**Kick-off: hot-swap fan module for rack servers**

Our server customers change failed fans while the machine runs. They need a hot-swap fan module: a 12 V axial fan in a housing that drops into the server's fan cage from above. Plan for 200,000 a year at a factory cost of USD 9 or less.

**Air.** Each module carries off 150 W at a 15 K rise and builds 350 Pa with the flow shut off. On each face the guard leaves 60% of the blades' annulus open, and a 12 mm round probe can't reach a blade.

**Fan.** Standard 60 x 60 x 38 mm format, four holes on a 50 mm square. At most 13 W.

**Swap.** One bare hand. Release takes 5 to 15 N; the lift may reach 50 N.

**Cage.** The bay is 67 mm wide. The module may stand 83 mm above the cage floor and take 58 mm along the air. A catch stands 1.2 mm in from one side wall, its underside 64.4 mm above the floor.

**Header.** Keyed, with a flared mouth: 2 x 2 pins at 3.0 mm pitch, 0.64 mm square, all 5.84 mm long, roots 10.5 mm below the floor. Its centre is 13.5 mm from the catch wall and 11 mm upstream of the catch's middle. Cage play and board tolerance can put it 0.4 mm off any way. Ground must make first, signals last.

**Duty.** Five years of continuous running in 5 to 60 °C air. Drives sit nearby, so at most a third of the fan's vibration at full speed may reach the cage.

**Other limits.** 160 g. Rigid plastics to UL 94 V-0.

**Shop.** We mould, stamp, turn, wind, populate boards and assemble. Regular suppliers offer die casting, sheet metal, extrusion, rubber, springs, magnets, bearings, plating, heat treatment, cable and machined parts.

---

**What the brief comes to**

1. **Air sets the speed.** 150 W at 15 K needs 150 / (1.2 x 1005 x 15) = 8.3 l/s. The annulus between a 33.6 mm hub and a 57 mm throat is 1,665 mm², so that is only 5.0 m/s. The 350 Pa is harder. At 12,400 rpm the 28 mm tip radius moves at 36 m/s, and I estimate 420 Pa shut off and 22 l/s free.

2. **The worst loads come from hands.** A 50 N lift, a pinch and a plug found blind shape the housing more than the fan's weight does.

**A fan that floats in its housing**

3. **Separate carrier and fan.** Making the fan frame itself the housing would save a moulding, but a rigid frame passes its vibration straight to the cage. So the 60 mm fan hangs in a carrier with 0.5 mm of side room at the face end.

4. **Moulded carrier.** The face and two side walls have about 7,300 mm². In 0.8 mm steel that is 46 g, against about 16 g in PC-ABS, and the module would reach 167 g. PC-ABS V0 also lets one moulding include the inlet guard, latch, plug holder and landing pads, which serves the cost aim.

5. **Three snapped pieces, no screws.** The rear guard clips into the side walls. Four dovetail posts, widening from 4 to 6 mm, keep those walls from spreading off the clips. The cover drops over two lugs on the carrier and two on the rear guard, tying them together.

6. **Eight soft isolators.** Each 3 mm pad sits in a 2.4 mm gap, a 20% squeeze. The pad is a thin ring, soft sideways, where unbalance acts. I estimate a sway frequency of 70 to 90 Hz. At 90 Hz, against 207 Hz running, 1 / ((207/90)² - 1) = 0.23 gets through.

**Pinch, lift, drop in**

7. **Latch in the side wall.** A separate spring latch adds a piece and an assembly step. Here a 16 mm wide arm, about 2.5 mm thick, is slit from the wall. Its 1.2 mm barb sits 64.2 mm above the floor, 0.2 mm under the catch, and overlaps it by at least 0.6 mm with the module pushed across the bay. On a rigid root the arm would need about 15 N per mm at the thumb ridges. The wall below also yields, so I estimate 7 to 10 N for 2 mm.

8. **A finger well opposite.** The cover has a well 18 mm long and up to 12.6 mm deep, with a lip to lift by. Thumb and finger pinch towards each other, so releasing and lifting are one movement. The cover's notch stops the arm after about 2.5 mm.

9. **A landing pad takes the push.** The taller pad meets the cage floor, so the header doesn't stop the module.

**A plug that finds its header**

10. **Floating, not fixed.** A fixed plug would put the 0.4 mm error into the pins. The housing floats 0.5 mm each way, with two collars astride the holder's wall. Funnels lead the pins in.

11. **Sequence from equal pins.** The contacts are identical but sit behind nose walls of 0.9, 1.4 and 1.9 mm. Ground makes 0.5 mm before 12 V, and the signals 0.5 mm later.

**Guards that keep fingers out and let air through**

12. **Inlet.** A disc, a ring and four spiral ribs leave gaps of at most 9.1 mm. Ring and ribs cover about 390 of the 1,665 mm², so 76% stays open.

13. **Outlet.** Two rings and seven 1.2 mm spokes leave 6.5 mm gaps round the fan's closed motor seat, and 84% open. The spokes stand behind the fan's struts. A collar stops 0.4 mm from the fan to limit air running back round it.

**Rotor and motor**

14. **Blades.** Five blades pass six vanes and one lead channel. Five and seven share no factor, so blades don't pass struts in step. Tip clearance is about 0.55 to 0.87 mm.

15. **Outer rotor.** The magnet sits inside a steel cup, which holds it against spin and carries its flux. The air gap widens from 0.4 to 1.1 mm across each pole, so the rotor parks off dead centre and a single-phase winding can start it.

16. **Ball bearings.** A sleeve bearing is cheaper, but five years in 60 °C air is hard on its oil. Two shielded 693 bearings sit in a brass tube. The spring, squeezed 2.5 mm at about 1.36 N/mm, preloads them with 3.4 N. Blade thrust is about 420 Pa x π x 0.028² = 1 N and pulls the same way, so the rotor stays against its clip.

17. **Electronics in the motor seat.** A ring-shaped board is to carry a fuse, reverse-polarity diode, soft start, Hall latch and bridge; the program models only the bare board. The soft start keeps hot insertion from jerking the supply.

**Making it at 200,000 a year**

- Carrier, cover and rear guard: moulded PC-ABS V0. Slides form the carrier's walls and the cover's windows and well.
- Fan frame and impeller: PBT-GF30 V0, moulded round the tube and the shaft. Each blade spans 64° of its 72° pitch, so none overlaps the next and the tool parts along their edges.
- Plug housing and insulators: moulded PA6 V0. Isolators: moulded TPE.
- Laminations, contacts and cup: stamped. The cup is then drawn, pierced, reamed and zinc plated.
- Tube: turned brass. Shaft: 420 stainless, turned, hardened and ground.
- Spring: coiled. Label: die-cut. Board: etched and reflowed.
- Bought: bearings, magnet, circlip, terminal pins, winding wire, leads and balancing putty.

**Assembly**

1. Stack the core, fit insulators and pins, wind, then solder on the board and its leads.
2. Press the cup onto the shaft and into the hub, stake it, glue in the magnet and balance in two planes.
3. Bond the stator on the frame's tube. Fit bearings, spring, rotor, clip and label.
4. Crimp the contacts and push them into the plug.
5. Push in the isolators. Put fan and plug into the carrier, then snap on rear guard and cover.

**Check against the brief**

- 150 W at 15 K, and 350 Pa: to be tested; 420 Pa is an estimate, and falls to about 370 Pa in 60 °C air.
- Open area 60%: met, 76% inlet and 84% outlet. 12 mm probe: met, widest gap over the blades 9.1 mm.
- Fan format and holes: met, 60 x 60 x 38 mm and a 50 mm square.
- 13 W: 11.76 W by design, to be tested.
- One-handed release at 5 to 15 N: to be tested; the estimate rests on how far the latch's root yields. On a rigid root 2 mm takes 30 N, so that give must be worked out first, and the arm thinned if the force stays above 15 N.
- 50 N lift: to be tested. If two lugs take it all, each bears 25 N on 4 x 0.5 mm, or 12.5 MPa.
- Bay width: met, 66.5 of 67 mm. Height above floor: met, 75.2 of 83 mm to the latch tip. Length along the air: met, 52.6 of 58 mm.
- Header offset 0.4 mm: to be tested. The 0.5 mm float covers it, but a plug hanging at the far end of its float relies on the header's mouth to draw it in. Float and tilt together can put the nose 0.8 mm off, so that mouth must catch at least 0.8 + 0.4 = 1.2 mm and fit the plug's two key ribs; the customer's drawing of it is needed. Pin depth: met, the nose stops 0.6 mm short of the roots and the signal pins pass their contact points by about 2.5 mm. Ground first, signals last: met, in 0.5 mm steps.
- Five years at 5 to 60 °C: to be tested, once the bearing grease's life and the isolators' set at 60 °C are worked out.
- Vibration: sideways to be tested, along the axis missed by estimate. Along the axis the pads are much stiffer and isolate little, and at part speed the fan passes through its sway frequency. Rubber is about three times as stiff squeezed as sheared, so the axial frequency is at least 1.7 x 70 = 119 Hz, and at least 1 / ((207/119)² - 1) = 0.49 gets through. Before release the isolators must be made softer along the axis, to bring that frequency below 207 / 2 = 103 Hz, and tested. The program still models the present, stiffer isolators.
- 160 g: met, 137 g. V-0 rigid plastics: specified, not yet shown. Each grade's UL card must cover its thinnest wall, 0.7 mm or less in the insulators.
- USD 9: not costed; a priced parts list must settle it.

**Still open.** The spring foot ends about 2.4 mm above the landing level, so on a flat floor it does nothing and the 0.2 mm of latch play remains; the foot must be lengthened to reach the floor. From plug nose to latch tip the module measures 85.1 mm, which leaves almost nothing for board and covers in a 2U chassis; the customer must confirm the chassis height. The plug's nose is nearly square-edged and relies on the header's flared mouth. The motor controller's type is still to be chosen.

design.py (build123d, millimetres) builds the pieces and their assembly, and ends with product, the parts list, where each made piece names the folder of its shop programs. Its other words: bodies: what moves as one, the first standing still; joins: how the copies of a body hold; joints: a tree, each at 0 in the pose drawn; flexible: thin and springy; stops: copies that meet at the end of a range; springs: their two ends; cables: drawn only; order: each copy with the way it comes from, and how far; show: about six seconds of the product at work; part_of: the larger machine; in_place: wound, tied or threaded where it sits; limbs: a latch, tab or flap that bends as part of its piece; yearly: how many are made in a year; spec: the ratings, loads, sizes and flows of such a product; tools: tool points with their payload. Part 1 of 2:

FILE: design.py
"""Hot-swap server fan module, 60 x 38 mm, 12 V."""
import math

from build123d import *


DRAFT = 0.5
LEAN = math.tan(math.radians(DRAFT))
PLAY, COVER_PLAY = 0.15, 0.25  # between mouldings
UP = (Align.CENTER, Align.CENTER, Align.MIN)
CUT = Mode.SUBTRACT

# Carrier, cover and rear guard: the origin is on the fan's axis in the inlet face, and Z points against the air.
LEFT, RIGHT, BOTTOM, TOP, CORNER, PLATE = -33, 32.4, -34.5, 32, 3, 1.6
DEPTH = 46
MIDDLE, BACK = -DEPTH / 2, PLATE - DEPTH
INSIDE, LATCH_WALL = 30.5, -33.2  # side walls
OPENING_R, OPENING_FLAT = 31, 30.2
RIM_W, RIM_H, RIM_ANGLE = 1.7, 3.6, 52.5
GUARD_Z, RIB_W, RIB_H, RING_R, RING_H = 1.2, 1.9, 2.1, 23.5, 1.9
RIB_CENTRE, RIB_R, RIB_START, RIB_SWEEP = (21, -21), 42, 86.5, 48.5
DISC_D, DISC_H, DISC_GROOVE = 27, 1.5, (9.2, 10.2)
RIB_TAPER, HOOP_W = 0.1, 1.4  # the guard's back
OVAL_W, OVAL_L, OVAL_Y, SLOT_X, SLOT_TAB = 3, 7, 26.6, 24, (0.8, 3.6)
LUG_X, LUG_H, LUG_TOE, LUG_WALL, LUG_RIB_PITCH, LUG_CORE = -28.8, 0.6, 0.1, 0.75, 3, 0.7
DIMPLE_Y, DIMPLE_D = -32.2, 3.2
FOOT_X, FOOT_Y, FOOT_W, FOOT_ARC = 29.3, (17.8, 26.2), 1.1, [(31.8, 24.8), (32.7, 22.3), (30.8, 19.6)]
HOLDER_X, HOLDER_TOP, HOLDER_DEPTH, HOLDER_R = 34, -11.4, 20, 1
PADS, PAD_Z = [(35.7, (-20.4, -16.4)), (35.1, (-31.2, -28.9))], (-5, -PLATE)
LATCH_ROOT, LATCH_TIP, LATCH_W, LATCH_SLIT, LATCH_SWING = -14, -39.5, 16, 1.2, 7
BARB_X, BARB_L, BARB_W, BARB_H = -28.5, 4.5, 12, 1.2  # for a catch that runs between the face and the rear rail
RIDGES, RIDGE_PITCH, RIDGE_R, THUMB_LIP = 3, 1.4, 0.45, 1.2
CLIP_XS, CLIP_W, CLIP_H, CLIP_BARB = (-24, 24), 4, 2, 0.6
TIE_XS, TIE_W, TIE_FLARE, TIE_L = (-10, 10), 4, 1, 5
SOCKET_D, SOCKET_H, SOCKET_LEAD = 9, 1.2, 0.25
COVER_T, COVER_TOP, LIP, SKIRT_T, SKIRT_X, SKIRT_R = 1.6, 31.5, 3, 1.2, -25, 3.5
WELL_W, WELL_T, WELL_LIP, WELL_FLOOR = 18, 1.5, 1.5, [(-29.4, 15.5), (-22, 25)]
REAR_HUB_R, REAR_BAR, FLOOR_T, FLOOR_Y = 15.8, 1.2, 1.9, 29
SEAL_R, BAR_GAP, BAFFLE_T = (29, 31.1), 0.4, 1.4
GUARD_Y = INSIDE + (DEPTH - PLATE) * LEAN - PLAY

PLUG_AT, PLUG_W, PLUG_L, NOSE_EDGE, FLOAT = (31, -21.2, -12), 7.2, 14.6, 0.3, 0.5
KEY_W, KEY_PITCH, KEY_L = 1, 2, 9.4
COLLAR_W, COLLAR_TAIL, COLLAR_ZS = 12, 8.5, [(0, 1.3), (3.05, 4.4)]
PITCH, WINDOW_W = 3, 1.1
ENTRY_D, FUNNEL_D = 1.1, 2.6  # float and tilt put the nose 0.8 off: the funnels catch 1, and the server's header has the flared mouth
NOSE_TS = (0.9, 1.4, 1.9, 1.9)  # wall before each contact: ground makes first, then 12 V, then tachometer and PWM
STRIP, BEND_R, CONTACT_W, CONTACT_H, CONTACT_L, PIN_HEIGHT, CONTACT_PLAY = 0.2, 0.4, 2.1, 2.2, 12, 1.25, 0.06
GRIP_X, GRIP_WING, CRIMP_X, CRIMP_WING, CRIMP_W, CRIMP_H = (0, 1.3), 1.6, (1.9, 3.7), 1, 1.2, 0.8  # barrels for the lead's insulation and its strands
CHANNEL_H, BOX_X, FINGER_Z, FINGER_ROOT, FINGER_L, FINGER_ANGLE, FLARE_L, FLARE_ANGLE = 0.7, (4.6, 7.5), 0.9, 7.9, 3.4, 14, 0.7, 30
LANCE_ROOT, LANCE_L, LANCE_W, LANCE_GAP, LANCE_ANGLE = 11.5, 3.5, 0.45, 0.02, 7  # sheared from the flat between the bends, holds about 20 N
LEAD_D, STRANDS_D = 1.2, 0.5  # 24 AWG

# Fan, with the faces of "fan 60" (holes 50 apart): the origin is on the axis in the outlet face.
FAN, FAN_DEPTH, FAN_CORNER, HOLE_PITCH, HOLE_D = 60, 38, 4, 50, 4.3
THROAT_R, BELL_R, BELL_H, BELL_FLAT = 28.5, 31, 4.5, 29.1
BARREL_R, FLANGE_T = 30.3, 3.5
MOTOR_R, MOTOR_H, MOTOR_WALL, RECESS_R, BOSS_R = 16.5, 10, 1.4, 7, 8.5
STRUTS, VANE_H, VANE_LEAN, VANE_T = 7, 9, 4, 1.2
LEAD_ANGLE, DUCT_W, DUCT_H, DUCT_WALL, DUCT_R = -32, 2.8, 3.3, 1.1, 10
HOOK_X, HOOK_W, HOOK_T, PINCH_X, PINCH_W = (20, 23), 1.7, 0.8, (25.5, 27), 2.25
LABEL_D, LABEL_T = 26, 0.1
PAD_D, PAD_BORE, PAD_T, PAD_FLOOR = 6.6, 5, 3, 0.8  # isolator, 40 Shore A
STEM_D, STEM_BORE, STEM_L, STEM_RIB_D, STEM_BARB_D = 3.9, 2.2, 5.6, 4.7, 5.2
PAD_GAP = (DEPTH - FAN_DEPTH) / 2 - PLATE
FAN_Z = -PLATE - PAD_GAP - FAN_DEPTH

BLADES, TIP_R, HUB_R, HUB_Z, NOSE_R = 5, 28, 16.8, (10.8, 34.5), 4
BLADE_SPAN, BLADE_CAMBER, BLADE_TAPER = 64, 0.3, (0.4, 0.85, 1, 1, 1, 1, 0.95, 0.85, 0.55)
BLADE_ROOT = (15.9, 51.5, 29.6, 12.6)  # radius, angle and height of the leading edge, height of the trailing edge
BLADE_TIP = (28.6, 68.5, 32.4, 15)
BLADE_T = (2.4, 1.4)  # along the axis, at root and tip
HUB_WALL, HUB_TOP, HUB_BOSS_D, HUB_RIB, HUB_GRIP = 1.25, 1.8, 6.4, 1.4, 0.08
VENT_R, VENT_D, POCKET_R, POCKET_H, RIM_POCKET_R, RIM_POCKET_H, DAB_ANGLE = 6.2, 3.4, (9.8, 12.2), 0.9, 15.95, 2, 30
CUP_D, CUP_T, CUP_Z, CUP_R, CUP_HOLE = 30, 1, (11, 29.5), 2, 3.07
STUD_R, STUD_D, STUD_HOLE, STUD_BOSS_D, HEAD_D, HEAD_H = 8, 2, 2.2, 2.6, 3.5, 0.9
MAGNET_D, MAGNET_BORE, MAGNET_H = 27.9, 24.9, 15
SHAFT_D, SHAFT_Z, SHAFT_CHAMFER, SEAT_D, SEAT_Z = 3, (1.2, 33.4), 0.3, 3.1, 28
GROOVE_D, GROOVE_W, CLIP_T, EAR_D, EAR_HOLE = 2.8, 0.5, 0.4, 1.8, 1  # circlip DIN 471 3 x 0.4 and its groove
JOURNAL_D = SHAFT_D - 0.01  # slides in the inner rings, so that the spring can load them
BEARING_D, BEARING_W, BEARING_ZS, RACE_D, SHIELD_D, BALL_CIRCLE, BALL_D = 8, 4, (3, 20.5), 4.4, 6.8, 5.4, 1.6  # 693ZZ
TUBE_D, TUBE_FOOT_D, TUBE_BORE, TUBE_Z, TUBE_CHAMFER = 10, 11, 7, (2.8, 24.5), 0.2
SPRING_D, SPRING_WIRE, SPRING_FREE, SPRING_L = 4.2, 0.4, 6.5, CUP_Z[1] - CUP_T - TUBE_Z[1]
TEETH, SHEETS, SHEET_T, CORE_Z, CORE_BORE = 4, 28, 0.35, 13.5, 10.1
LOCK_R, LOCK_D, LOCK_H, LOCK_GRIP = 6, 1, 0.2, 0.02
YOKE_R, TOOTH_W, SHOE_R, CORE_R, SLOT_W, SLOT_CORNER, GAP_TAPER = 6.8, 3.6, 10.6, 12.05, 1.6, 0.5, 0.7
LINER_T, LINER_PLAY, COIL_T, WIRE_D, TURNS = 0.7, 0.02, 2.6, 0.4, 29
PIN_R, PIN_ANGLES, PIN_D, PIN_L, PIN_Z, PIN_HOLE, PIN_GRIP, POST_D = 11, (90, 180), 0.8, 6, 6.5, 1, 0.05, 2.1
BOARD_D, BOARD_BORE, BOARD_T, BOARD_Z, LEAD_R, LEAD_SPREAD, LEAD_HOLE = 29, 11.3, 1, 7, 12.2, 11, 0.8
PEG_R, PEG_ANGLE, PEG_D, PEG_HOLE, BOSS_TOP_R = 12, 11, 1.6, 1.8, 6.6
STACK, MIDSPAN, CHEEK_H = SHEETS * SHEET_T, sum(HUB_Z) / 2, LINER_T + COIL_T


def polar(r, angle, z=0):
    return r * math.cos(math.radians(angle)), r * math.sin(math.radians(angle)), z


def about(middle, width):
    return middle - width / 2, middle + width / 2


def slab(x, y, z, mode=Mode.ADD):
    """A box between two limits on each axis."""
    with Locations((sum(x) / 2, sum(y) / 2, sum(z) / 2)):
        return Box(*(abs(b - a) for a, b in (x, y, z)), mode=mode)


def prism(plane, outline, span, mode=Mode.ADD):
    """An outline on a plane, extruded between two limits along the plane's normal."""
    with BuildSketch(plane.offset(span[0])) as section:
        Polygon(*outline, align=None)
    return extrude(section.sketch, span[1] - span[0], dir=plane.z_dir, mode=mode)


def turned(outline, mode=Mode.ADD):
    """An outline of (radius, height), revolved about Z; a third number rounds that corner."""
    with BuildSketch(Plane.XZ) as section:
        Polygon(*(corner[:2] for corner in outline), align=None)
        for r, z, radius in (corner for corner in outline if len(corner) == 3):
            fillet(section.vertices().sort_by_distance((r, z, 0))[0], radius)
    return revolve(section.sketch, Axis.Z, mode=mode)


def hoop(radius, width, span):
    """A ring-shaped rib that narrows from its root at span[0] to its edge at span[1]."""
    inner, outer = about(radius, width)
    return turned([(inner, span[0]), (outer, span[0]), (outer - RIB_TAPER, span[1]), (inner + RIB_TAPER, span[1])])


def ring(outside, bore, height):
    with BuildPart() as part:
        Cylinder(outside / 2, height, align=UP)
        Hole(bore / 2)
    return part.part


def opening(grow=0):
    """The air opening: a circle with four flats."""
    with BuildSketch() as sketch:
        Circle(OPENING_R + grow)
        Rectangle(2 * (OPENING_FLAT + grow), 2 * (OPENING_FLAT + grow), mode=Mode.INTERSECT)
        fillet(sketch.vertices(), 6 + grow)
    return sketch.sketch


def guard_bar(radius, height, sweep):
    """A curved bar of the guard, rounded in front."""
    inner, outer = about(radius, RIB_W)
    with BuildPart() as bar:
        with BuildSketch(Plane.XZ) as section:  # reaches back to the face's inside, to bear a finger
            Polygon((inner + RIB_TAPER, -PLATE), (outer - RIB_TAPER, -PLATE), (outer, GUARD_Z), (outer, GUARD_Z + height), (inner, GUARD_Z + height), (inner, GUARD_Z), align=None)
            fillet(section.vertices().group_by(Axis.Y)[-1], 0.75)
        revolve(axis=Axis.Z, revolution_arc=sweep)
    return bar.part


def guard_rim():
    """The raised arc on one side of the opening."""
    with BuildPart() as rim:
        extrude(opening(RIM_W), RIM_H, taper=1)
        extrude(opening(), RIM_H, mode=CUT)
        prism(Plane.XY, [(0, 0), polar(FAN, -RIM_ANGLE)[:2], polar(FAN, RIM_ANGLE)[:2]], (0, RIM_H), Mode.INTERSECT)
        fillet(rim.edges().group_by(Axis.Z)[-1], 0.65)
    return rim.part


def lug_cores():
    with BuildSketch() as sketch:
        with Locations((LUG_X, OVAL_Y), (LUG_X, -OVAL_Y)):
            SlotOverall(OVAL_L - 2 * LUG_WALL, OVAL_W - 2 * LUG_WALL, rotation=90)
            with GridLocations(0, LUG_RIB_PITCH, 1, 2):
                Rectangle(OVAL_W, LUG_WALL, mode=CUT)
    return sketch.sketch


def lugs(height=LUG_H):
    """Two cored oval lugs for the cover's windows."""
    toe, heel = about(LUG_X, OVAL_W)
    with BuildPart() as part:
        with BuildSketch():
            with Locations((LUG_X, OVAL_Y), (LUG_X, -OVAL_Y)):
                SlotOverall(OVAL_L, OVAL_W, rotation=90)
            add(lug_cores(), mode=CUT)
        extrude(amount=height)
        prism(Plane.XZ, [(toe, LUG_TOE), (heel - 0.2, height), (toe, height)], (-TOP, TOP), CUT)  # ramp for the skirt
    return part.part


def sockets():
    """Four low rings that locate the isolators' pads."""
    with BuildPart() as socket:
        turned([(PAD_D / 2, 0), (SOCKET_D / 2, 0), (SOCKET_D / 2 - 0.03, SOCKET_H), (PAD_D / 2 + SOCKET_LEAD, SOCKET_H), (PAD_D / 2, SOCKET_H / 2)])
    with BuildPart() as part:
        with GridLocations(HOLE_PITCH, HOLE_PITCH, 2, 2):
            add(socket.part)
    return part.part


def ties(play=0, reach=TOP):
    """Four dovetail posts that keep the side walls from spreading; with play, their notches in the walls."""
    half = [(TIE_W / 2 + play, INSIDE), (TIE_W / 2 + TIE_FLARE + play, TOP - 0.3), (TIE_W / 2 + TIE_FLARE + play, reach)]
    with BuildPart() as part:
        with BuildSketch(Plane.XY.offset(-DEPTH)):
            with Locations(*((x, 0) for x in TIE_XS)):
                Polygon(*half, *((-x, y) for x, y in reversed(half)), align=None)
            mirror(about=Plane.XZ)
        extrude(amount=TIE_L + play, dir=(0, 0, 1), taper=DRAFT)
    return part.part


def tie_notches():
    return ties(PLAY, 0.1 - LATCH_WALL)


def make_carrier():
    inside_rear = GUARD_Y + PLAY
    with BuildPart() as carrier:
        with BuildSketch() as face:
            Polygon((LEFT, BOTTOM), (HOLDER_X, BOTTOM), (HOLDER_X, HOLDER_TOP), (RIGHT, HOLDER_TOP), (RIGHT, FOOT_Y[0]), (FOOT_X, FOOT_Y[0]),
                    (FOOT_X, FOOT_Y[1]), (RIGHT - FOOT_W, FOOT_Y[1]), (RIGHT - FOOT_W, FOOT_ARC[0][1]), (RIGHT, FOOT_ARC[0][1]),
                    (RIGHT, TOP - CORNER), (RIGHT - CORNER, TOP), (LEFT, TOP), align=None)
            SlotArc(Edge.make_three_point_arc(*FOOT_ARC), FOOT_W)  # spring foot, good for 0.2 of travel
            add(opening(), mode=CUT)
            with GridLocations(2 * SLOT_X, 2 * OVAL_Y, 2, 2):
                SlotOverall(OVAL_L, OVAL_W, rotation=90, mode=CUT)
            with GridLocations(2 * SLOT_X + OVAL_W, 2 * OVAL_Y - 1, 2, 2):  # tabs behind which the isolators lie
                Rectangle(2 * SLOT_TAB[0], SLOT_TAB[1])
        extrude(amount=-PLATE)
        fillet(carrier.edges().filter_by(Axis.Y).group_by(Axis.X)[-1].sort_by(Axis.Z)[-1], HOLDER_R)
        with Locations((0, DIMPLE_Y, -0.3)):
            add(ring(DIMPLE_D, DIMPLE_D / 3, 0.3), mode=CUT)
        add(lugs())
        extrude(lug_cores(), LUG_CORE, dir=(0, 0, -1), mode=CUT)

        with PolarLocations(0, 2):  # finger guard
            add(guard_rim())
        add(guard_bar(RING_R, RING_H, 360))
        with Locations((0, 0, GUARD_Z)):
            Cylinder(DISC_D / 2, DISC_H, align=UP)
        hoop(DISC_D / 2 - HOOP_W / 2, HOOP_W, (GUARD_Z, -PLATE))  # ties the ribs together behind the disc
        with Locations((0, 0, GUARD_Z + DISC_H - 0.2)):
            add(ring(2 * DISC_GROOVE[1], 2 * DISC_GROOVE[0], 0.2), mode=CUT)
        with PolarLocations(0, 4):
            add(guard_bar(RIB_R, RIB_H, RIB_SWEEP).moved(Location(RIB_CENTRE, RIB_START)))

        with BuildPart():  # sockets, broken by the slots
            add(sockets().moved(Location((0, 0, -PLATE), (180, 0, 0))))
            extrude(face.sketch, -DEPTH, mode=Mode.INTERSECT)
        prism(Plane.YZ, [(INSIDE, -PLATE), (inside_rear, -DEPTH), (TOP, -DEPTH), (TOP, -PLATE)], (LEFT, RIGHT - CORNER))  # side walls
        prism(Plane.YZ, [(-INSIDE, -PLATE), (LATCH_WALL, -PLATE), (LATCH_WALL, -DEPTH), (-inside_rear, -DEPTH)], (LATCH_TIP, HOLDER_X))
        slab((LEFT, HOLDER_X), (BOTTOM, LATCH_WALL), (-DEPTH, BACK))  # rear guide rail
        add(tie_notches(), mode=CUT)
        for side in (1, -1):
            for x in CLIP_XS:  # windows for the rear guard's clips
                slab(about(x, CLIP_W + 2 * PLAY), (side * INSIDE, side * -BOTTOM), (BACK, BACK + CLIP_H + PLAY), CUT)
            edge = MIDDLE + side * LATCH_W / 2  # the latch's arm
            slab((LATCH_TIP, LEFT), (-INSIDE, BOTTOM), (edge, MIDDLE + side * DEPTH), CUT)
            slab((LEFT, LATCH_ROOT), (-INSIDE, BOTTOM), (edge, edge + side * LATCH_SLIT), CUT)
            with Locations((LATCH_ROOT, -INSIDE, edge + side * LATCH_SLIT / 2)):
                Cylinder(LATCH_SLIT / 2, 6, rotation=(90, 0, 0), mode=CUT)
        prism(Plane.XY, [(BARB_X, LATCH_WALL), (BARB_X, LATCH_WALL - BARB_H), (BARB_X + 0.6, LATCH_WALL - BARB_H), (BARB_X + BARB_L, LATCH_WALL)], about(MIDDLE, BARB_W))
        slab((LATCH_TIP, LATCH_TIP + THUMB_LIP), (LATCH_WALL, LATCH_WALL - THUMB_LIP), about(MIDDLE, LATCH_W))  # lip that the thumb lifts by
        with Locations((LATCH_TIP + THUMB_LIP + RIDGES * RIDGE_PITCH * 0.7, LATCH_WALL, MIDDLE)), GridLocations(RIDGE_PITCH, 0, RIDGES, 1):  # thumb ridges
            Cylinder(RIDGE_R, BARB_W)
        slab((LEFT, WELL_FLOOR[1][0] + WELL_T + COVER_PLAY), (INSIDE, TOP), about(MIDDLE, WELL_W + 2 * (WELL_T + COVER_PLAY)), CUT)  # room for the finger well

        prism(Plane.XZ, [(RIGHT, -PLATE), (RIGHT + HOLDER_DEPTH * LEAN, -HOLDER_DEPTH), (HOLDER_X, -HOLDER_DEPTH), (HOLDER_X, -PLATE)], (-HOLDER_TOP, -LATCH_WALL))  # plug holder
        slab((RIGHT, HOLDER_X), about(PLUG_AT[1], PLUG_W + 2 * FLOAT), (-HOLDER_DEPTH, PLUG_AT[2] + PLUG_W / 2 + FLOAT), CUT)
        for x, y in PADS:  # two pads; the taller lands on the cage's floor
            slab((HOLDER_X, x), y, PAD_Z)
    return carrier.part


def skirt_inside():
    """The inside of the cover's front skirt, with its draft and lead-in."""
    return [(LEFT, 0.05), (SKIRT_X - 1, 0.05 + (SKIRT_X - 1 - LEFT) * LEAN), (SKIRT_X, LUG_TOE + 0.3)]


def well(reach=COVER_TOP):
    """The room for a finger opposite the latch: open to the side, with a lip to lift by, and a floor that follows the fan's barrel."""
    (_, wall), (floor, knee) = WELL_FLOOR
    outside, lean = LEFT - COVER_T, (reach - wall) * LEAN
    with BuildPart() as part:
        prism(Plane.XY, [(outside, wall + WELL_LIP), (LEFT, wall + WELL_LIP), (LEFT + 0.05, wall), *WELL_FLOOR, (floor + (reach - knee) * LEAN, reach), (outside, reach)], (-DEPTH, 0))
        prism(Plane.YZ, [*((wall, z) for z in about(MIDDLE, WELL_W)), *((reach, z) for z in about(MIDDLE, WELL_W + 2 * lean)[::-1])], (outside, 0), Mode.INTERSECT)
    return part.part


def well_shell():
    (heel, wall), (floor, knee) = WELL_FLOOR
    with BuildPart() as part:
        with BuildSketch(Plane.YZ.offset(LEFT)):
            with Locations((TOP, MIDDLE)):
                RectangleRounded(2 * (TOP - wall + WELL_T), WELL_W + 2 * WELL_T, WELL_T)
        extrude(amount=floor + WELL_T - LEFT, taper=DRAFT)
        prism(Plane.XY, [(LEFT, wall - WELL_T), (heel + WELL_T / 2, wall - WELL_T), (floor + WELL_T, knee - WELL_T / 3), (floor + WELL_T, COVER_TOP), (LEFT, COVER_TOP)], (-DEPTH, 0), Mode.INTERSECT)
    return part.part


def make_cover():
    outside = LEFT - COVER_T
    stop = (MIDDLE + LATCH_W / 2 + PLATE) * LEAN - INSIDE + (LATCH_ROOT - outside) * math.tan(math.radians(LATCH_SWING))
    with BuildPart() as cover:
        with BuildSketch() as skirt:
            with Locations(((LEFT + SKIRT_X) / 2, (COVER_TOP + BOTTOM) / 2)):
                Rectangle(SKIRT_X - LEFT, COVER_TOP - BOTTOM)
            fillet(skirt.vertices().group_by(Axis.X)[-1], SKIRT_R)
            add(opening(RIM_W + 2 * PLAY), mode=CUT)
            with Locations((LUG_X, OVAL_Y), (LUG_X, -OVAL_Y)):
                SlotOverall(OVAL_L + 2 * COVER_PLAY, OVAL_W + 2 * COVER_PLAY, rotation=90, mode=CUT)
        extrude(amount=SKIRT_T)
        prism(Plane.XZ, [(LEFT, 0), *skirt_inside(), (SKIRT_X, 0)], (-TOP, -BOTTOM), CUT)
        mirror(about=Plane.XY.offset(MIDDLE))  # rear skirt
        slab((outside, LEFT), (BOTTOM, COVER_TOP), (-DEPTH - LIP, LIP))
        chamfer(cover.edges().filter_by(Axis.Y).group_by(Axis.X)[0], 0.3)
        add(well_shell())
        add(well(), mode=CUT)
        slab((outside, LEFT), (BOTTOM, stop), about(MIDDLE, LATCH_W + 2 * LATCH_SLIT), CUT)  # notch that stops the latch
    return cover.part

def make_rear_guard():
    floor_tip, plug_rear, edge = -PLATE - 2 * PLAY, PLUG_AT[2] - COLLAR_W / 2 - FLOAT, FAN_Z - BAR_GAP
    spoke = (REAR_HUB_R, SEAL_R[0] + 0.5)
    with BuildPart() as guard:
        with BuildSketch(Plane.XY.offset(-DEPTH)) as plate:
            with Locations(((LEFT + RIGHT) / 2, 0)):
                Rectangle(RIGHT - LEFT, 2 * GUARD_Y)
            Circle(SEAL_R[0], mode=CUT)
            for r in (RING_R, REAR_HUB_R):
                Circle(r + REAR_BAR / 2)
                Circle(r - REAR_BAR / 2, mode=CUT)
            with PolarLocations(sum(spoke) / 2, STRUTS, LEAD_ANGLE):  # spokes, in the wake of the fan's struts
                Rectangle(spoke[1] - spoke[0], REAR_BAR)
        extrude(amount=PLATE)
        for r in (RING_R, REAR_HUB_R):  # deep bars: under a finger they land on the fan
            hoop(r, REAR_BAR, (BACK, edge))
        with BuildSketch(Plane.XY.offset(BACK)):
            with PolarLocations(sum(spoke) / 2, STRUTS, LEAD_ANGLE):
                Rectangle(spoke[1] - spoke[0], REAR_BAR)
        extrude(amount=edge - BACK, taper=4 * DRAFT)
        with BuildPart():  # collar that all but meets the fan's outlet face, so that no air runs back round the fan
            hoop(sum(SEAL_R) / 2, SEAL_R[1] - SEAL_R[0], (BACK, edge))
            extrude(plate.sketch, DEPTH, mode=Mode.INTERSECT)
        with BuildSketch(Plane.XY.offset(BACK)):  # baffle: stiffens the edge under the cover
            with Locations((-INSIDE - BAFFLE_T / 2, 0)):
                Rectangle(BAFFLE_T, 2 * FLOOR_Y)
        extrude(amount=FAN_Z + FLANGE_T - BACK, taper=DRAFT)
        with Locations(Location((0, 0, -DEPTH), (180, 0, 0))):
            add(lugs(LUG_H + PLAY))  # higher by the play of the guard's clips
        with Locations((0, 0, BACK)):
            add(sockets())
        add(ties())
        for side in (1, -1):
            for x in CLIP_XS:  # clips
                outline = [(-1.6, 0), (PLAY + CLIP_BARB, 0), (PLAY + CLIP_BARB, 0.5), (-0.3, CLIP_H), (-1.6, CLIP_H)]
                prism(Plane.YZ, [(side * (GUARD_Y + y), BACK + z) for y, z in outline], about(x, CLIP_W))
        with BuildSketch(Plane.XY.offset(BACK)):  # floor wall; its step shuts the plug in
            with Locations((RIGHT - FLOOR_T / 2, 0)):
                Rectangle(FLOOR_T, 2 * FLOOR_Y)
        extrude(amount=floor_tip - BACK, taper=DRAFT)
        step = PLUG_AT[1] + COLLAR_W / 2 + 2 * FLOAT
        prism(Plane.YZ, [(-FLOOR_Y, plug_rear), (step, plug_rear), (step - plug_rear * LEAN, 0), (-FLOOR_Y, 0)], (RIGHT - FLOOR_T, RIGHT), CUT)
    return guard.part


def make_isolator():
    with BuildPart() as isolator:
        turned([(0, -STEM_L), (STEM_D / 2 - 0.2, -STEM_L), (STEM_BARB_D / 2, -FLANGE_T - 0.5), (STEM_RIB_D / 2, -FLANGE_T - 0.4), (STEM_RIB_D / 2, 0), (0, 0)])
        with BuildSketch():  # six barbed ribs are left standing
            Circle(PAD_D / 2)
            Circle(STEM_D / 2, mode=CUT)
            with PolarLocations(0, 3):
                Rectangle(2 * PAD_D, 1, mode=CUT)
        extrude(amount=-STEM_L, mode=CUT)
        Cylinder(PAD_D / 2, PAD_T, align=UP)
        Hole(STEM_BORE / 2)
        with Locations((0, 0, PAD_FLOOR)):  # the pad is a thin ring, soft sideways
            Cylinder(PAD_BORE / 2, PAD_T, align=UP, mode=CUT)
    return isolator.part


def ways():
    """The plug's four ways, each with the height of its floor; Y points from the contact's lance to its open side."""
    places = [Rot(0, 0, turn) * Pos(x, -PITCH / 2 - PIN_HEIGHT) for turn in (180, 0) for x in about(0, PITCH)]
    return [(place, PLUG_L - nose) for place, nose in zip(places, NOSE_TS)]


def contact_places():
    return [place * Plane((0, 0, floor - CONTACT_L), x_dir=(0, 0, 1), z_dir=(0, 1, 0)).location for place, floor in ways()]


def cavities():
    """The contacts' four cavities, open to the rear."""
    with BuildPart() as part:
        for place, floor in ways():
            with BuildSketch(place * Pos(0, CONTACT_H / 2, floor)):
                Rectangle(CONTACT_W + CONTACT_PLAY, CONTACT_H + CONTACT_PLAY)
            extrude(amount=-floor, taper=-DRAFT)
    return part.part


def windows():
    """The windows for the contacts' lances."""
    with BuildPart() as part:
        for place, floor in ways():
            with Locations(place):
                slab(about(0, WINDOW_W), (-COLLAR_W, PIN_HEIGHT), (floor - CONTACT_L + LANCE_ROOT - LANCE_L - 0.05, floor - 0.2))
    return part.part


def make_plug_housing():
    neck = COLLAR_ZS[1][1]
    with BuildPart() as plug:
        Box(PLUG_W, PLUG_W, neck, align=UP)
        for z in COLLAR_ZS:  # collars; turned any other way, their tails meet the rear guard or the landing pad
            slab(about(0, COLLAR_W), (-COLLAR_TAIL, COLLAR_W / 2), z)
        with BuildSketch(Plane.XY.offset(neck)):  # nose
            Rectangle(PLUG_W, PLUG_W)
        extrude(amount=PLUG_L - neck, taper=DRAFT)
        chamfer(plug.edges().group_by(Axis.Z)[-1], NOSE_EDGE)
        with BuildSketch(Plane.XY.offset(neck)):  # key of two ribs
            with GridLocations(KEY_PITCH, 0, 2, 1):
                Rectangle(KEY_W, COLLAR_W / 2, align=(Align.CENTER, Align.MIN))
        extrude(amount=KEY_L - neck, taper=DRAFT)
        add(cavities(), mode=CUT)
        add(windows(), mode=CUT)
        with Locations((0, 0, PLUG_L)), GridLocations(PITCH, PITCH, 2, 2):  # funnels
            CounterSinkHole(ENTRY_D / 2, FUNNEL_D / 2, max(NOSE_TS), 90)
    return plug.part


def channel(x, height, width=CONTACT_W, radius=BEND_R):
    """The contact's U section at x."""
    with BuildSketch(Plane.YZ.offset(x)) as section:
        with Locations((0, height)):
            RectangleRounded(width, 2 * height, radius + STRIP)
            RectangleRounded(width - 2 * STRIP, 2 * (height - STRIP), radius, mode=CUT)
            Rectangle(width, height, align=(Align.CENTER, Align.MIN), mode=CUT)
    return section.sketch


def make_contact(crimped=True):
    """A channel along X: two barrels for the lead, a box with two fingers that reach forward and grip the server's pin in their bends, and a lance that locks it in the plug."""
    root = Vector(FINGER_ROOT, (CONTACT_W - STRIP) / 2)
    bend = root + polar(FINGER_L, -FINGER_ANGLE)
    with BuildPart() as contact:
        extrude(channel(BOX_X[0], CHANNEL_H), CONTACT_L - BOX_X[0])
        extrude(channel(BOX_X[0], CONTACT_H), BOX_X[1] - BOX_X[0])
        with BuildSketch(Plane.XY.offset(FINGER_Z)):
            with BuildLine():
                FilletPolyline((BOX_X[1], root.Y), root, bend, bend + polar(FLARE_L, FLARE_ANGLE), radius=BEND_R + STRIP / 2)
            trace(line_width=STRIP)
            mirror(about=Plane.XZ)
        extrude(amount=CONTACT_H - FINGER_Z, dir=(0, 0, 1))
        slab((LANCE_ROOT - LANCE_L - LANCE_GAP, LANCE_ROOT), about(0, LANCE_W + 2 * LANCE_GAP), (0, 2 * STRIP), CUT)
        with BuildSketch(Plane.XZ):
            with Locations(Location((LANCE_ROOT + STRIP / 4, 0), LANCE_ANGLE)):
                Rectangle(LANCE_L, STRIP, align=(Align.MAX, Align.MIN))
        extrude(amount=LANCE_W / 2, both=True)
        if crimped:
            necks = [channel(x, CRIMP_WING, CRIMP_W, BEND_R / 2) for x in (GRIP_X[1], CRIMP_X[1])]
            extrude(necks[0], CRIMP_X[0] - GRIP_X[1])
            loft([necks[1], channel(BOX_X[0], CHANNEL_H)])
            with BuildSketch(Plane.YZ.offset(CRIMP_X[0])):  # rolled into the strands
                with Locations((0, CRIMP_H / 2)):
                    RectangleRounded(CRIMP_W, CRIMP_H, 1.5 * STRIP)
                    SlotOverall(CRIMP_W - 2.5 * STRIP, CRIMP_H - 2.3 * STRIP, mode=CUT)
            extrude(amount=CRIMP_X[1] - CRIMP_X[0])
            with Locations(Location((GRIP_X[0], 0, LEAD_D / 2 + STRIP), (0, 90, 0))):  # wrapped round the insulation
                add(ring(LEAD_D + 2 * STRIP, LEAD_D, GRIP_X[1] - GRIP_X[0]))
        else:
            for (start, end), height in (((0, BOX_X[0]), CHANNEL_H), (GRIP_X, GRIP_WING), (CRIMP_X, CRIMP_WING)):
                extrude(channel(start, height), end - start)
    return contact.part


def vane_places():
    return [Rot(0, 0, LEAD_ANGLE + k * 360 / STRUTS) for k in range(1, STRUTS)]


def vane(under=False):
    """A cambered fixed vane along X that turns the swirl back into the axis; under: the room between it and the outlet face."""
    camber = [(0, 0), (-VANE_LEAN / 3, VANE_H * 0.55), (-VANE_LEAN, VANE_H)]
    with BuildPart() as part:
        with BuildSketch(Plane.YZ):
            with BuildLine():
                front = [(y + VANE_T / 2, z) for y, z in camber]
                back = [(y - VANE_T / 2, z) for y, z in camber]
                ThreePointArc(*(camber if under else front))
                if under:
                    Polyline(camber[2], back[2], (back[2][0], 0), camber[0])
                else:
                    ThreePointArc(*back)
                    Line(front[0], back[0])
                    Line(front[2], back[2])
            make_face()
        extrude(amount=BARREL_R)
        add(ring(2 * THROAT_R + 1.4, 2 * MOTOR_R - 1.4, VANE_H), mode=Mode.INTERSECT)
    return part.part


def waist():
    """The room round the barrel, between the two flanges."""
    root, rim = FLANGE_T + 0.6, FLANGE_T - 0.3
    with BuildPart() as part:
        turned([(BARREL_R, root, 0.8), (FAN * 0.75, rim), (FAN * 0.75, FAN_DEPTH - rim), (BARREL_R, FAN_DEPTH - root, 0.8)])
    return part.part


def make_fan_frame():
    bell = FAN_DEPTH - BELL_H
    throat, motor = THROAT_R + bell * LEAN, MOTOR_R - MOTOR_WALL
    with BuildPart() as mouth:  # bell mouth, cut off by four flats
        turned([(0, 0), (THROAT_R, 0), (throat, bell), (BELL_R, FAN_DEPTH), (0, FAN_DEPTH)])
        Box(2 * BELL_FLAT, 2 * BELL_FLAT, FAN_DEPTH, align=UP, mode=Mode.INTERSECT)
    with BuildPart() as frame:
        with BuildSketch():
            RectangleRounded(FAN, FAN, FAN_CORNER)
            with GridLocations(HOLE_PITCH, HOLE_PITCH, 2, 2):
                Circle(HOLE_D / 2, mode=CUT)
        extrude(amount=FAN_DEPTH)
        add(waist(), mode=CUT)
        add(mouth.part, mode=CUT)
        turned([(RECESS_R, 0), (MOTOR_R, 0), (MOTOR_R - MOTOR_H * LEAN, MOTOR_H), (motor + MOTOR_H * LEAN, MOTOR_H), (motor, PLATE, 0.6), (BOSS_R, PLATE, 0.6),
                (BOSS_R - 0.1, TUBE_Z[0] + 1), (BOSS_TOP_R, BOARD_Z - PLAY), (TUBE_FOOT_D / 2, BOARD_Z - PLAY), (TUBE_FOOT_D / 2, TUBE_Z[0]), (RECESS_R - 0.1, TUBE_Z[0], 0.4)])  # motor seat
        with Locations(polar(PEG_R, PEG_ANGLE, PLATE)):  # peg that keys the board, so that its leads meet their channel
            Cone(PEG_D / 2 + 0.1, PEG_D / 2 - 0.05, BOARD_Z + BOARD_T + 0.5 - PLATE, align=UP)
        with Locations(*vane_places()):
            add(vane())
        with BuildPart(mode=Mode.PRIVATE) as strut:  # channel for the leads
            wide = DUCT_W / 2 + DUCT_WALL
            prism(Plane.YZ, [(-wide, 0), (wide, 0), (wide - 0.1, DUCT_H + DUCT_WALL), (0.1 - wide, DUCT_H + DUCT_WALL)], (motor + 0.4, THROAT_R + 0.6))
            slab(HOOK_X, (DUCT_W / 2 - HOOK_W, DUCT_W / 2), (HOOK_T, DUCT_H + DUCT_WALL), CUT)  # window over the hook
        add(strut.part, rotation=(0, 0, LEAD_ANGLE))
        add(duct(), mode=CUT)
    return frame.part


def duct():
    """The leads' way from the motor seat through the rear flange: under a hook, and between two ribs that pinch them."""
    with BuildPart() as part:
        slab((DUCT_R, FAN), about(0, DUCT_W), (0, DUCT_H))
        slab(HOOK_X, (DUCT_W / 2 - HOOK_W, DUCT_W / 2), (0, DUCT_H), CUT)
        for side in (1, -1):
            slab(PINCH_X, (side * PINCH_W / 2, side * DUCT_W), (0, DUCT_H), CUT)
        slab((BARREL_R + 0.1, FAN), about(0, DUCT_W), (0, FLANGE_T + 1.5))
    return part.part.rotate(Axis.Z, LEAD_ANGLE)


def make_bearing_tube():
    foot, seat, c = TUBE_FOOT_D / 2, BEARING_D / 2, TUBE_CHAMFER
    (low, high), shoulders = TUBE_Z, (BEARING_ZS[0] + BEARING_W, BEARING_ZS[1])
    with BuildPart() as tube:
        turned([(seat + c, low), (foot, low), (foot, CORE_Z), (TUBE_D / 2, CORE_Z), (TUBE_D / 2, high - c), (TUBE_D / 2 - c, high), (seat + c, high), (seat, high - c),
                (seat, shoulders[1]), (TUBE_BORE / 2, shoulders[1]), (TUBE_BORE / 2, shoulders[0]), (seat, shoulders[0]), (seat, low + c)])
    return tube.part


def blade(under=False):
    """A forward-swept blade, lofted from its leading to its trailing edge; under: the room between it and the hub's rim."""
    sections = []
    for k, taper in enumerate(BLADE_TAPER):
        s = k / (len(BLADE_TAPER) - 1)
        fall = s - BLADE_CAMBER * s * (1 - s)
        root, tip = (Vector(polar(r, angle - s * BLADE_SPAN, lead + (trail - lead) * fall)) for r, angle, lead, trail in (BLADE_ROOT, BLADE_TIP))
        up = Vector(0, 0, 1) + (tip - root).cross(Vector(0, 0, 1)).normalized() * (1 - 2 * s) * 4 * LEAN  # draft on both edges
        if under:
            root, tip = root - (tip - root) / 20, tip + (tip - root) / 20
            corners = [root, tip, tip - up * (tip.Z - HUB_Z[0]), root - up * (root.Z - HUB_Z[0])]
        else:
            thick, thin = (up * t * taper / 2 for t in BLADE_T)
            corners = [root + thick, tip + thin, tip - thin, root - thick]
        sections.append(Face(Wire.make_polygon(corners)))
    with BuildPart() as part:
        loft(sections)
        turned([(0, 0), (TIP_R + MIDSPAN * LEAN, 0), (TIP_R - MIDSPAN * LEAN, 2 * MIDSPAN), (0, 2 * MIDSPAN)], Mode.INTERSECT)
    return part.part


def stud(staked):
    """A boss on one of the hub's ribs, and its stud through the cup's end: heat-staked, or as moulded."""
    seat, inside, r, lean = CUP_Z[1], CUP_Z[1] - CUP_T, STUD_D / 2, 2 * LEAN
    length = HEAD_H * (HEAD_D / STUD_D) ** 2
    end = [(HEAD_D / 2, inside), (HEAD_D / 2, inside - HEAD_H, 0.4), (0, inside - HEAD_H)] if staked else [(r - (CUP_T + length) * lean, inside - length), (0, inside - length)]
    with BuildPart() as part:
        turned([(0, HUB_Z[1] - HUB_TOP), (STUD_BOSS_D / 2 + 0.1, HUB_Z[1] - HUB_TOP), (STUD_BOSS_D / 2, seat), (r, seat), (r - CUP_T * lean, inside), *end])
    return part.part


def make_impeller(staked=True):
    rim, top = HUB_Z
    bore, grip, ceiling, lean = HUB_R - HUB_WALL, (CUP_D - HUB_GRIP) / 2, top - HUB_TOP, (top - rim) * LEAN
    with BuildPart() as fin:
        add(blade(under=True))  # under a blade the hub's draft runs the other way
        turned([(0, rim), (HUB_R + 0.1, rim), (HUB_R + 0.1 + 3 * lean, top), (0, top)], Mode.INTERSECT)
        add(blade())
    with BuildPart() as impeller:
        turned([(0, rim), (HUB_R, rim), (HUB_R - 2 * lean, top), (0, top)])
        fillet(impeller.edges().group_by(Axis.Z)[-1], NOSE_R)
        with PolarLocations(0, BLADES):
            add(fin.part)
        with BuildPart(mode=CUT) as room:
            turned([(0, rim), (RIM_POCKET_R, rim), (RIM_POCKET_R - 0.04, rim + RIM_POCKET_H), (bore - 0.04, rim + RIM_POCKET_H), (bore - 2 * lean, ceiling), (0, ceiling)])  # with the rear balancing pockets
            fillet(room.edges().group_by(Axis.Z)[-1], NOSE_R - HUB_WALL)
            with BuildSketch(Plane.XY.offset(ceiling)):  # ribs that grip the cup, and on which it bottoms
                with PolarLocations(bore - 5, BLADES):
                    Rectangle(13, HUB_RIB)
            extrude(amount=rim - ceiling, taper=1.2 * DRAFT, mode=CUT)
            turned([(0, rim), (grip + 0.2, rim), (grip, rim + 0.8), (grip, CUP_Z[1]), (0, CUP_Z[1])])
            turned([(0, CUP_Z[1]), (HUB_BOSS_D / 2, CUP_Z[1]), (HUB_BOSS_D / 2 + 0.1, ceiling), (0, ceiling)], CUT)
        with PolarLocations(STUD_R, BLADES):
            add(stud(staked))
        with BuildSketch(Plane.XY.offset(top)):  # front balancing pockets
            Circle(POCKET_R[1])
            Circle(POCKET_R[0], mode=CUT)
            with PolarLocations(sum(POCKET_R) / 2, BLADES):
                Rectangle(2 * HUB_RIB + 1, HUB_RIB, mode=CUT)
        extrude(amount=-POCKET_H, mode=CUT)
        with Locations((0, 0, top)), PolarLocations(VENT_R, BLADES, 180 / BLADES):  # vents: air passes from the hub's rim through the motor
            Hole(VENT_D / 2, HUB_TOP)
        add(make_shaft(), mode=CUT)
    return impeller.part


def make_putty(radii, height):
    """A dab in a balancing pocket; its place and size differ from rotor to rotor."""
    with BuildPart() as dab:
        with BuildSketch(Plane.XZ):
            with Locations((sum(radii) / 2, height / 2)):
                Rectangle(radii[1] - radii[0], height)
        revolve(axis=Axis.Z, revolution_arc=DAB_ANGLE)
    return dab.part.rotate(Axis.Z, 180 / BLADES - DAB_ANGLE / 2)


def make_shaft():
    with BuildPart() as shaft:
        with Locations((0, 0, SHAFT_Z[0])):
            Cylinder(SEAT_D / 2, SHAFT_Z[1] - SHAFT_Z[0], align=UP)
        chamfer(shaft.edges().filter_by(GeomType.CIRCLE), SHAFT_CHAMFER)
        add(ring(2 * SHAFT_D, JOURNAL_D, SEAT_Z), mode=CUT)
        with Locations((0, 0, BEARING_ZS[0] - CLIP_T)):
            add(ring(2 * SHAFT_D, GROOVE_D, GROOVE_W), mode=CUT)
    return shaft.part


def make_rotor_cup():
    with BuildPart() as cup:
        Cylinder(CUP_D / 2, CUP_Z[1] - CUP_Z[0], align=UP)
        fillet(cup.edges().group_by(Axis.Z)[-1], CUP_R + CUP_T)
        offset(amount=-CUP_T, openings=cup.faces().sort_by(Axis.Z)[0])
        Hole(CUP_HOLE / 2)  # pressed on the shaft's seat, which centres it
        with PolarLocations(VENT_R, BLADES, 180 / BLADES):
            Hole(VENT_D / 2)
        with PolarLocations(STUD_R, BLADES):
            Hole(STUD_HOLE / 2)
    return cup.part


def make_bearing_inner():
    with BuildPart() as inner:
        add(ring(RACE_D, SHAFT_D, BEARING_W))
        with Locations((0, 0, BEARING_W / 2)):
            Torus(BALL_CIRCLE / 2, BALL_D / 2 + 0.01, mode=CUT)
    return inner.part


def make_bearing_outer():
    """With its shields and its row of balls."""
    with BuildPart() as outer:
        add(ring(BEARING_D, SHIELD_D, BEARING_W))
        with Locations((0, 0, BEARING_W / 2)):
            add(ring(SHIELD_D, RACE_D + 0.1, BEARING_W - 0.6).translate((0, 0, 0.3 - BEARING_W / 2)))
            Torus(BALL_CIRCLE / 2, BALL_D / 2)
    return outer.part


def make_clip():
    with BuildPart() as clip:
        with BuildSketch():
            Circle(RACE_D / 2)
            with Locations(*(polar(RACE_D / 2 + 0.15, side * 28) for side in (1, -1))):
                Circle(EAR_D / 2)
                Circle(EAR_HOLE / 2, mode=CUT)
            Circle(GROOVE_D / 2, mode=CUT)
            Rectangle(RACE_D, CLIP_T, align=(Align.MIN, Align.CENTER), mode=CUT)
        extrude(amount=CLIP_T)
    return clip.part


def slots(grow=0, opening=SLOT_W):
    """The four winding slots of the core, less a liner's thickness."""
    with BuildSketch() as sketch:
        Circle(SHOE_R - grow)
        Circle(YOKE_R + grow, mode=CUT)
        with PolarLocations(0, TEETH // 2, angular_range=180):
            Rectangle(2 * CORE_R, TOOTH_W + 2 * grow, mode=CUT)
        if grow < SLOT_CORNER:
            fillet(sketch.vertices(), SLOT_CORNER - grow)
        with PolarLocations(SHOE_R + 0.5, TEETH, start_angle=45):
            Rectangle(4, opening)
    return sketch.sketch


def slot_room(grow, height, lean):
    """One slot from Z = 0 to a height, widening by lean."""
    ends = [Pos(0, 0, z) * slots(grow - more, SLOT_W + 2 * more) for z, more in ((0, 0), (height, abs(height) * lean))]
    with BuildPart() as part:
        loft([end.faces().sort_by(Axis((0, 0, 0), (1, 1, 0)))[-1] for end in ends])
    return part.part


def pole_faces():
    """The core's rim. The air gap tapers across each pole, so the rotor parks 7 degrees past the dead point, ready to start."""
    with BuildSketch() as sketch:
        with BuildLine():
            for pole in range(0, 360, 360 // TEETH):
                arc = ThreePointArc(*(polar(CORE_R - GAP_TAPER * k / 2, pole + 45 - 45 * k) for k in range(3)))
                Line(arc @ 0, polar(CORE_R - GAP_TAPER, pole + 45))
        make_face()
    return sketch.sketch

def make_lamination():
    with BuildPart() as sheet:
        with BuildSketch():
            add(pole_faces())
            add(slots(), mode=CUT)
            Circle(CORE_BORE / 2, mode=CUT)
        extrude(amount=SHEET_T)
        with PolarLocations(LOCK_R, TEETH):  # half-sheared pegs lock the sheets into a stack, all the same way up
            with Locations((0, 0, SHEET_T)):
                Cylinder((LOCK_D + LOCK_GRIP) / 2, LOCK_H, align=UP)
            Cylinder(LOCK_D / 2, LOCK_H, align=UP, mode=CUT)
    return sheet.part


def make_insulator(rear=False):
    """Lies on the core's end face at Z = 0; its liners reach to the middle of the slots. The rear one holds the pins, and its collar is the board's seat."""
    bore, collar, cheek, rim = YOKE_R - 0.2, YOKE_R + LINER_T, SHOE_R - LINER_T, CORE_R - GAP_TAPER
    tall, depth = CORE_Z - BOARD_Z - BOARD_T if rear else CHEEK_H, 0.05 - STACK / 2
    with BuildPart() as insulator:
        turned([(bore, 0), (rim, 0), (rim, LINER_T), (cheek + 0.85, LINER_T), (cheek + 0.8, CHEEK_H), (cheek + 0.05, CHEEK_H), (cheek + 0.02, LINER_T),
                (collar - 0.02, LINER_T), (collar - 0.1, tall), (bore + 0.1, tall)])  # plate, with cheeks that keep the turns in
        with BuildPart(mode=Mode.PRIVATE) as liner:
            add(slot_room(LINER_PLAY, depth, -LEAN))
            turned([(0, 0), (SHOE_R - 0.05, 0), (SHOE_R - 0.05 + depth * LEAN, depth), (0, depth)], Mode.INTERSECT)
            add(slot_room(LINER_T, depth, LEAN), mode=CUT)
        with PolarLocations(0, TEETH):
            add(slot_room(LINER_T, CHEEK_H, LEAN), mode=CUT)
            add(liner.part)
        if rear:
            with Locations(*(polar(PIN_R, -a) for a in PIN_ANGLES)):
                Cone(POST_D / 2, POST_D / 2 - 0.04, CHEEK_H, align=UP)
                with Locations((0, 0, CHEEK_H)):
                    Hole((PIN_D - PIN_GRIP) / 2, PIN_Z + PIN_L - CORE_Z + CHEEK_H)
    return insulator.part


def make_winding():
    """Four coils in series, each six layers of five turns at most, with their link and their ends round the pins; Z = 0 is the middle of the core."""
    wide, high, tail = TOOTH_W + 2 * LINER_T, STACK + 2 * LINER_T, -STACK / 2 - CHEEK_H - WIRE_D - 0.05
    with BuildPart() as coil:
        with BuildSketch(Plane.YZ):
            RectangleRounded(wide + 2 * COIL_T, high + 2 * COIL_T, COIL_T)
            Rectangle(wide, high, mode=CUT)
        extrude(amount=CORE_R)
        with Locations((0, 0, -high)):
            add(ring(2 * (SHOE_R - LINER_T - 0.03), 2 * (YOKE_R + LINER_T + 0.03), 2 * high), mode=Mode.INTERSECT)
    with BuildPart() as winding:
        with PolarLocations(0, TEETH):
            add(coil.part)
        with BuildSketch(Plane.XZ):
            with Locations((1.3 - SHOE_R, high / 2 + 0.5)):
                Circle(WIRE_D / 2)
        revolve(axis=Axis.Z, revolution_arc=270)
        for angle in PIN_ANGLES:
            with BuildSketch(Plane.XY.offset(tail)):
                SlotArc(Edge.make_line(polar(PIN_R, angle), polar(SHOE_R - 1, angle)), WIRE_D)
                with Locations(polar(PIN_R, angle)):
                    Circle(PIN_D / 2 + WIRE_D)
                    Circle(PIN_D / 2 + 0.02, mode=CUT)
            extrude(amount=WIRE_D)
            with Locations(polar(SHOE_R - 1, angle, tail)):
                Cylinder(WIRE_D * 0.6, 2 * WIRE_D, align=UP)
    return winding.part


def lead_pads():
    return [polar(LEAD_R, LEAD_ANGLE + (k - 1.5) * LEAD_SPREAD)[:2] for k in range(4)]


def make_circuit_board():
    with BuildPart() as board:
        add(ring(BOARD_D, BOARD_BORE, BOARD_T))
        with Locations(*[polar(PIN_R, a) for a in PIN_ANGLES]):
            Hole(PIN_HOLE / 2)
        with Locations(*lead_pads()):
            Hole(LEAD_HOLE / 2)
        with Locations(polar(PEG_R, PEG_ANGLE)):
            Hole(PEG_HOLE / 2)
    return board.part


def make_label():
    with BuildPart() as label:
        Cylinder(LABEL_D / 2, LABEL_T, align=UP)
    return label.part


MODULE = Pos(0, 0, -BOTTOM) * Rot(90, 0, 0)
IN_FAN = MODULE * Pos(0, 0, FAN_Z)
IN_PLUG = MODULE * Pos(PLUG_AT) * Rot(0, 90, 0)
HOLES = [(x, y) for x in about(0, HOLE_PITCH) for y in about(0, HOLE_PITCH)]


def spot(place, point):
    return tuple((place * Pos(point)).position)


def way(place, direction):
    return tuple(Vector(spot(place, direction)) - place.position)


def lead(k, colour):
    """From the board, along the strut's channel and round the barrel, into a contact's insulation barrel."""
    duct, contact = IN_FAN * Rot(0, 0, LEAD_ANGLE), IN_PLUG * contact_places()[k]
    y, z = (k // 2 - 0.5) * LEAD_D, (HOOK_T + DUCT_H - LEAD_D) / 2 + (k in (0, 3)) * LEAD_D
    route = [(IN_FAN, (*lead_pads()[k], BOARD_Z), (0, 0, -1)), (duct, (MOTOR_R - 1.5, y, z), (1, 0, 0)), (duct, (BARREL_R, y, z), (1, 0, 0)),
             (duct, (BARREL_R + 3.8 - z, y, FLANGE_T + 2), (0, 0, 1)), (duct, (BARREL_R + 3.8 - z, y - 2, FAN_DEPTH / 2 - 2), (0, -0.3, 1)),
             (contact, (-2.5, 0, STRIP + LEAD_D / 2), (1, 0, 0)), (contact, (GRIP_X[1], 0, STRIP + LEAD_D / 2), (1, 0, 0))]
    return {"d": LEAD_D, "finish": f"{colour} plastic", "through": [["plug" if p is contact else "module", spot(p, at), way(p, to)] for p, at, to in route]}


def strands(k):
    """A lead's stripped end in the conductor barrel."""
    contact = IN_PLUG * contact_places()[k]
    ends = [(GRIP_X[1], 0, STRIP + LEAD_D / 2), (CRIMP_X[0], 0, CRIMP_H / 2), (CRIMP_X[1] + 0.3, 0, CRIMP_H / 2)]
    return {"d": STRANDS_D, "finish": "tin", "through": [["plug", spot(contact, at), way(contact, (1, 0, 0))] for at in ends]}


def copies(name, count):
    return [f"{name}-{k + 1}" for k in range(count)]


def made(folder, material, finish, **more):
    return {"folder": folder, "material": material, "finish": finish, **more}


if __name__ == "__main__":
    isolator, contact, lamination = make_isolator(), make_contact(), make_lamination()
    outer, inner, pin = make_bearing_outer(), make_bearing_inner(), Cylinder(PIN_D / 2, PIN_L, align=UP)
    assembly = Compound(children=[
        MODULE * make_carrier(),  # Carrier-1
        MODULE * make_cover(),  # Cover-1
        MODULE * make_rear_guard(),  # Rear guard-1
        *[IN_FAN * Pos(x, y, z) * Rot(flip, 0, 0) * isolator for z, flip in ((FAN_DEPTH, 0), (0, 180)) for x, y in HOLES],  # Isolator
        IN_PLUG * make_plug_housing(),  # Plug housing-1
        *[IN_PLUG * place * contact for place in contact_places()],  # Contact
        IN_FAN * make_fan_frame(),  # Fan frame-1
        IN_FAN * make_bearing_tube(),  # Bearing tube-1
        IN_FAN * Pos(0, 0, -LABEL_T) * make_label(),  # Label-1
        IN_FAN * Pos(0, 0, BOARD_Z) * make_circuit_board(),  # Circuit board-1
        *[IN_FAN * Pos(0, 0, CORE_Z + k * SHEET_T) * lamination for k in range(SHEETS)],  # Lamination
        IN_FAN * Pos(0, 0, CORE_Z) * Rot(180, 0, 0) * make_insulator(rear=True),  # Rear insulator-1
        IN_FAN * Pos(0, 0, CORE_Z + STACK) * make_insulator(),  # Insulator-1
        *[IN_FAN * Pos(polar(PIN_R, a, PIN_Z)) * pin for a in PIN_ANGLES],  # Terminal pin
        IN_FAN * Pos(0, 0, CORE_Z + STACK / 2) * make_winding(),  # Winding-1
        *[IN_FAN * Pos(0, 0, z) * outer for z in BEARING_ZS],  # Bearing outer ring
        *[IN_FAN * Pos(0, 0, z) * inner for z in BEARING_ZS],  # Bearing inner ring
        IN_FAN * make_impeller(),  # Impeller-1
        IN_FAN * make_shaft(),  # Shaft-1
        IN_FAN * Pos(0, 0, CUP_Z[0]) * make_rotor_cup(),  # Rotor cup-1
        IN_FAN * Pos(0, 0, CUP_Z[0]) * ring(MAGNET_D, MAGNET_BORE, MAGNET_H),  # Ring magnet-1
        IN_FAN * Pos(0, 0, HUB_Z[1] - POCKET_H) * make_putty(POCKET_R, POCKET_H),  # Front balance putty-1
        IN_FAN * Pos(0, 0, HUB_Z[0]) * Rot(0, 0, 2 * 360 / BLADES) * make_putty((CUP_D / 2, RIM_POCKET_R - 0.04), RIM_POCKET_H),  # Rear balance putty-1
        IN_FAN * Pos(0, 0, TUBE_Z[1]) * ring(SPRING_D, SPRING_D - 2 * SPRING_WIRE, SPRING_L),  # Preload spring-1
        IN_FAN * Pos(0, 0, BEARING_ZS[0] - CLIP_T) * make_clip(),  # Retaining clip-1
    ])

INLET, OUTLET, SERVICE_TOP = (0, -1, 0), (0, 1, 0), (-1, 0, 0)
BEARING = "ball bearing 693ZZ 3 x 8 x 4"
PUTTY = {"bought": "two-part epoxy balancing putty", "finish": "blue plastic", "grams": 0.02}
DABS, INSULATORS, CORE = ["Front balance putty-1", "Rear balance putty-1"], ["Rear insulator-1", "Insulator-1"], copies("Lamination", SHEETS)
product = {
    "name": "Hot-swap server fan module, 60 x 38 mm, 12 V",
    "yearly": 200000,
    "part_of": "rack server",
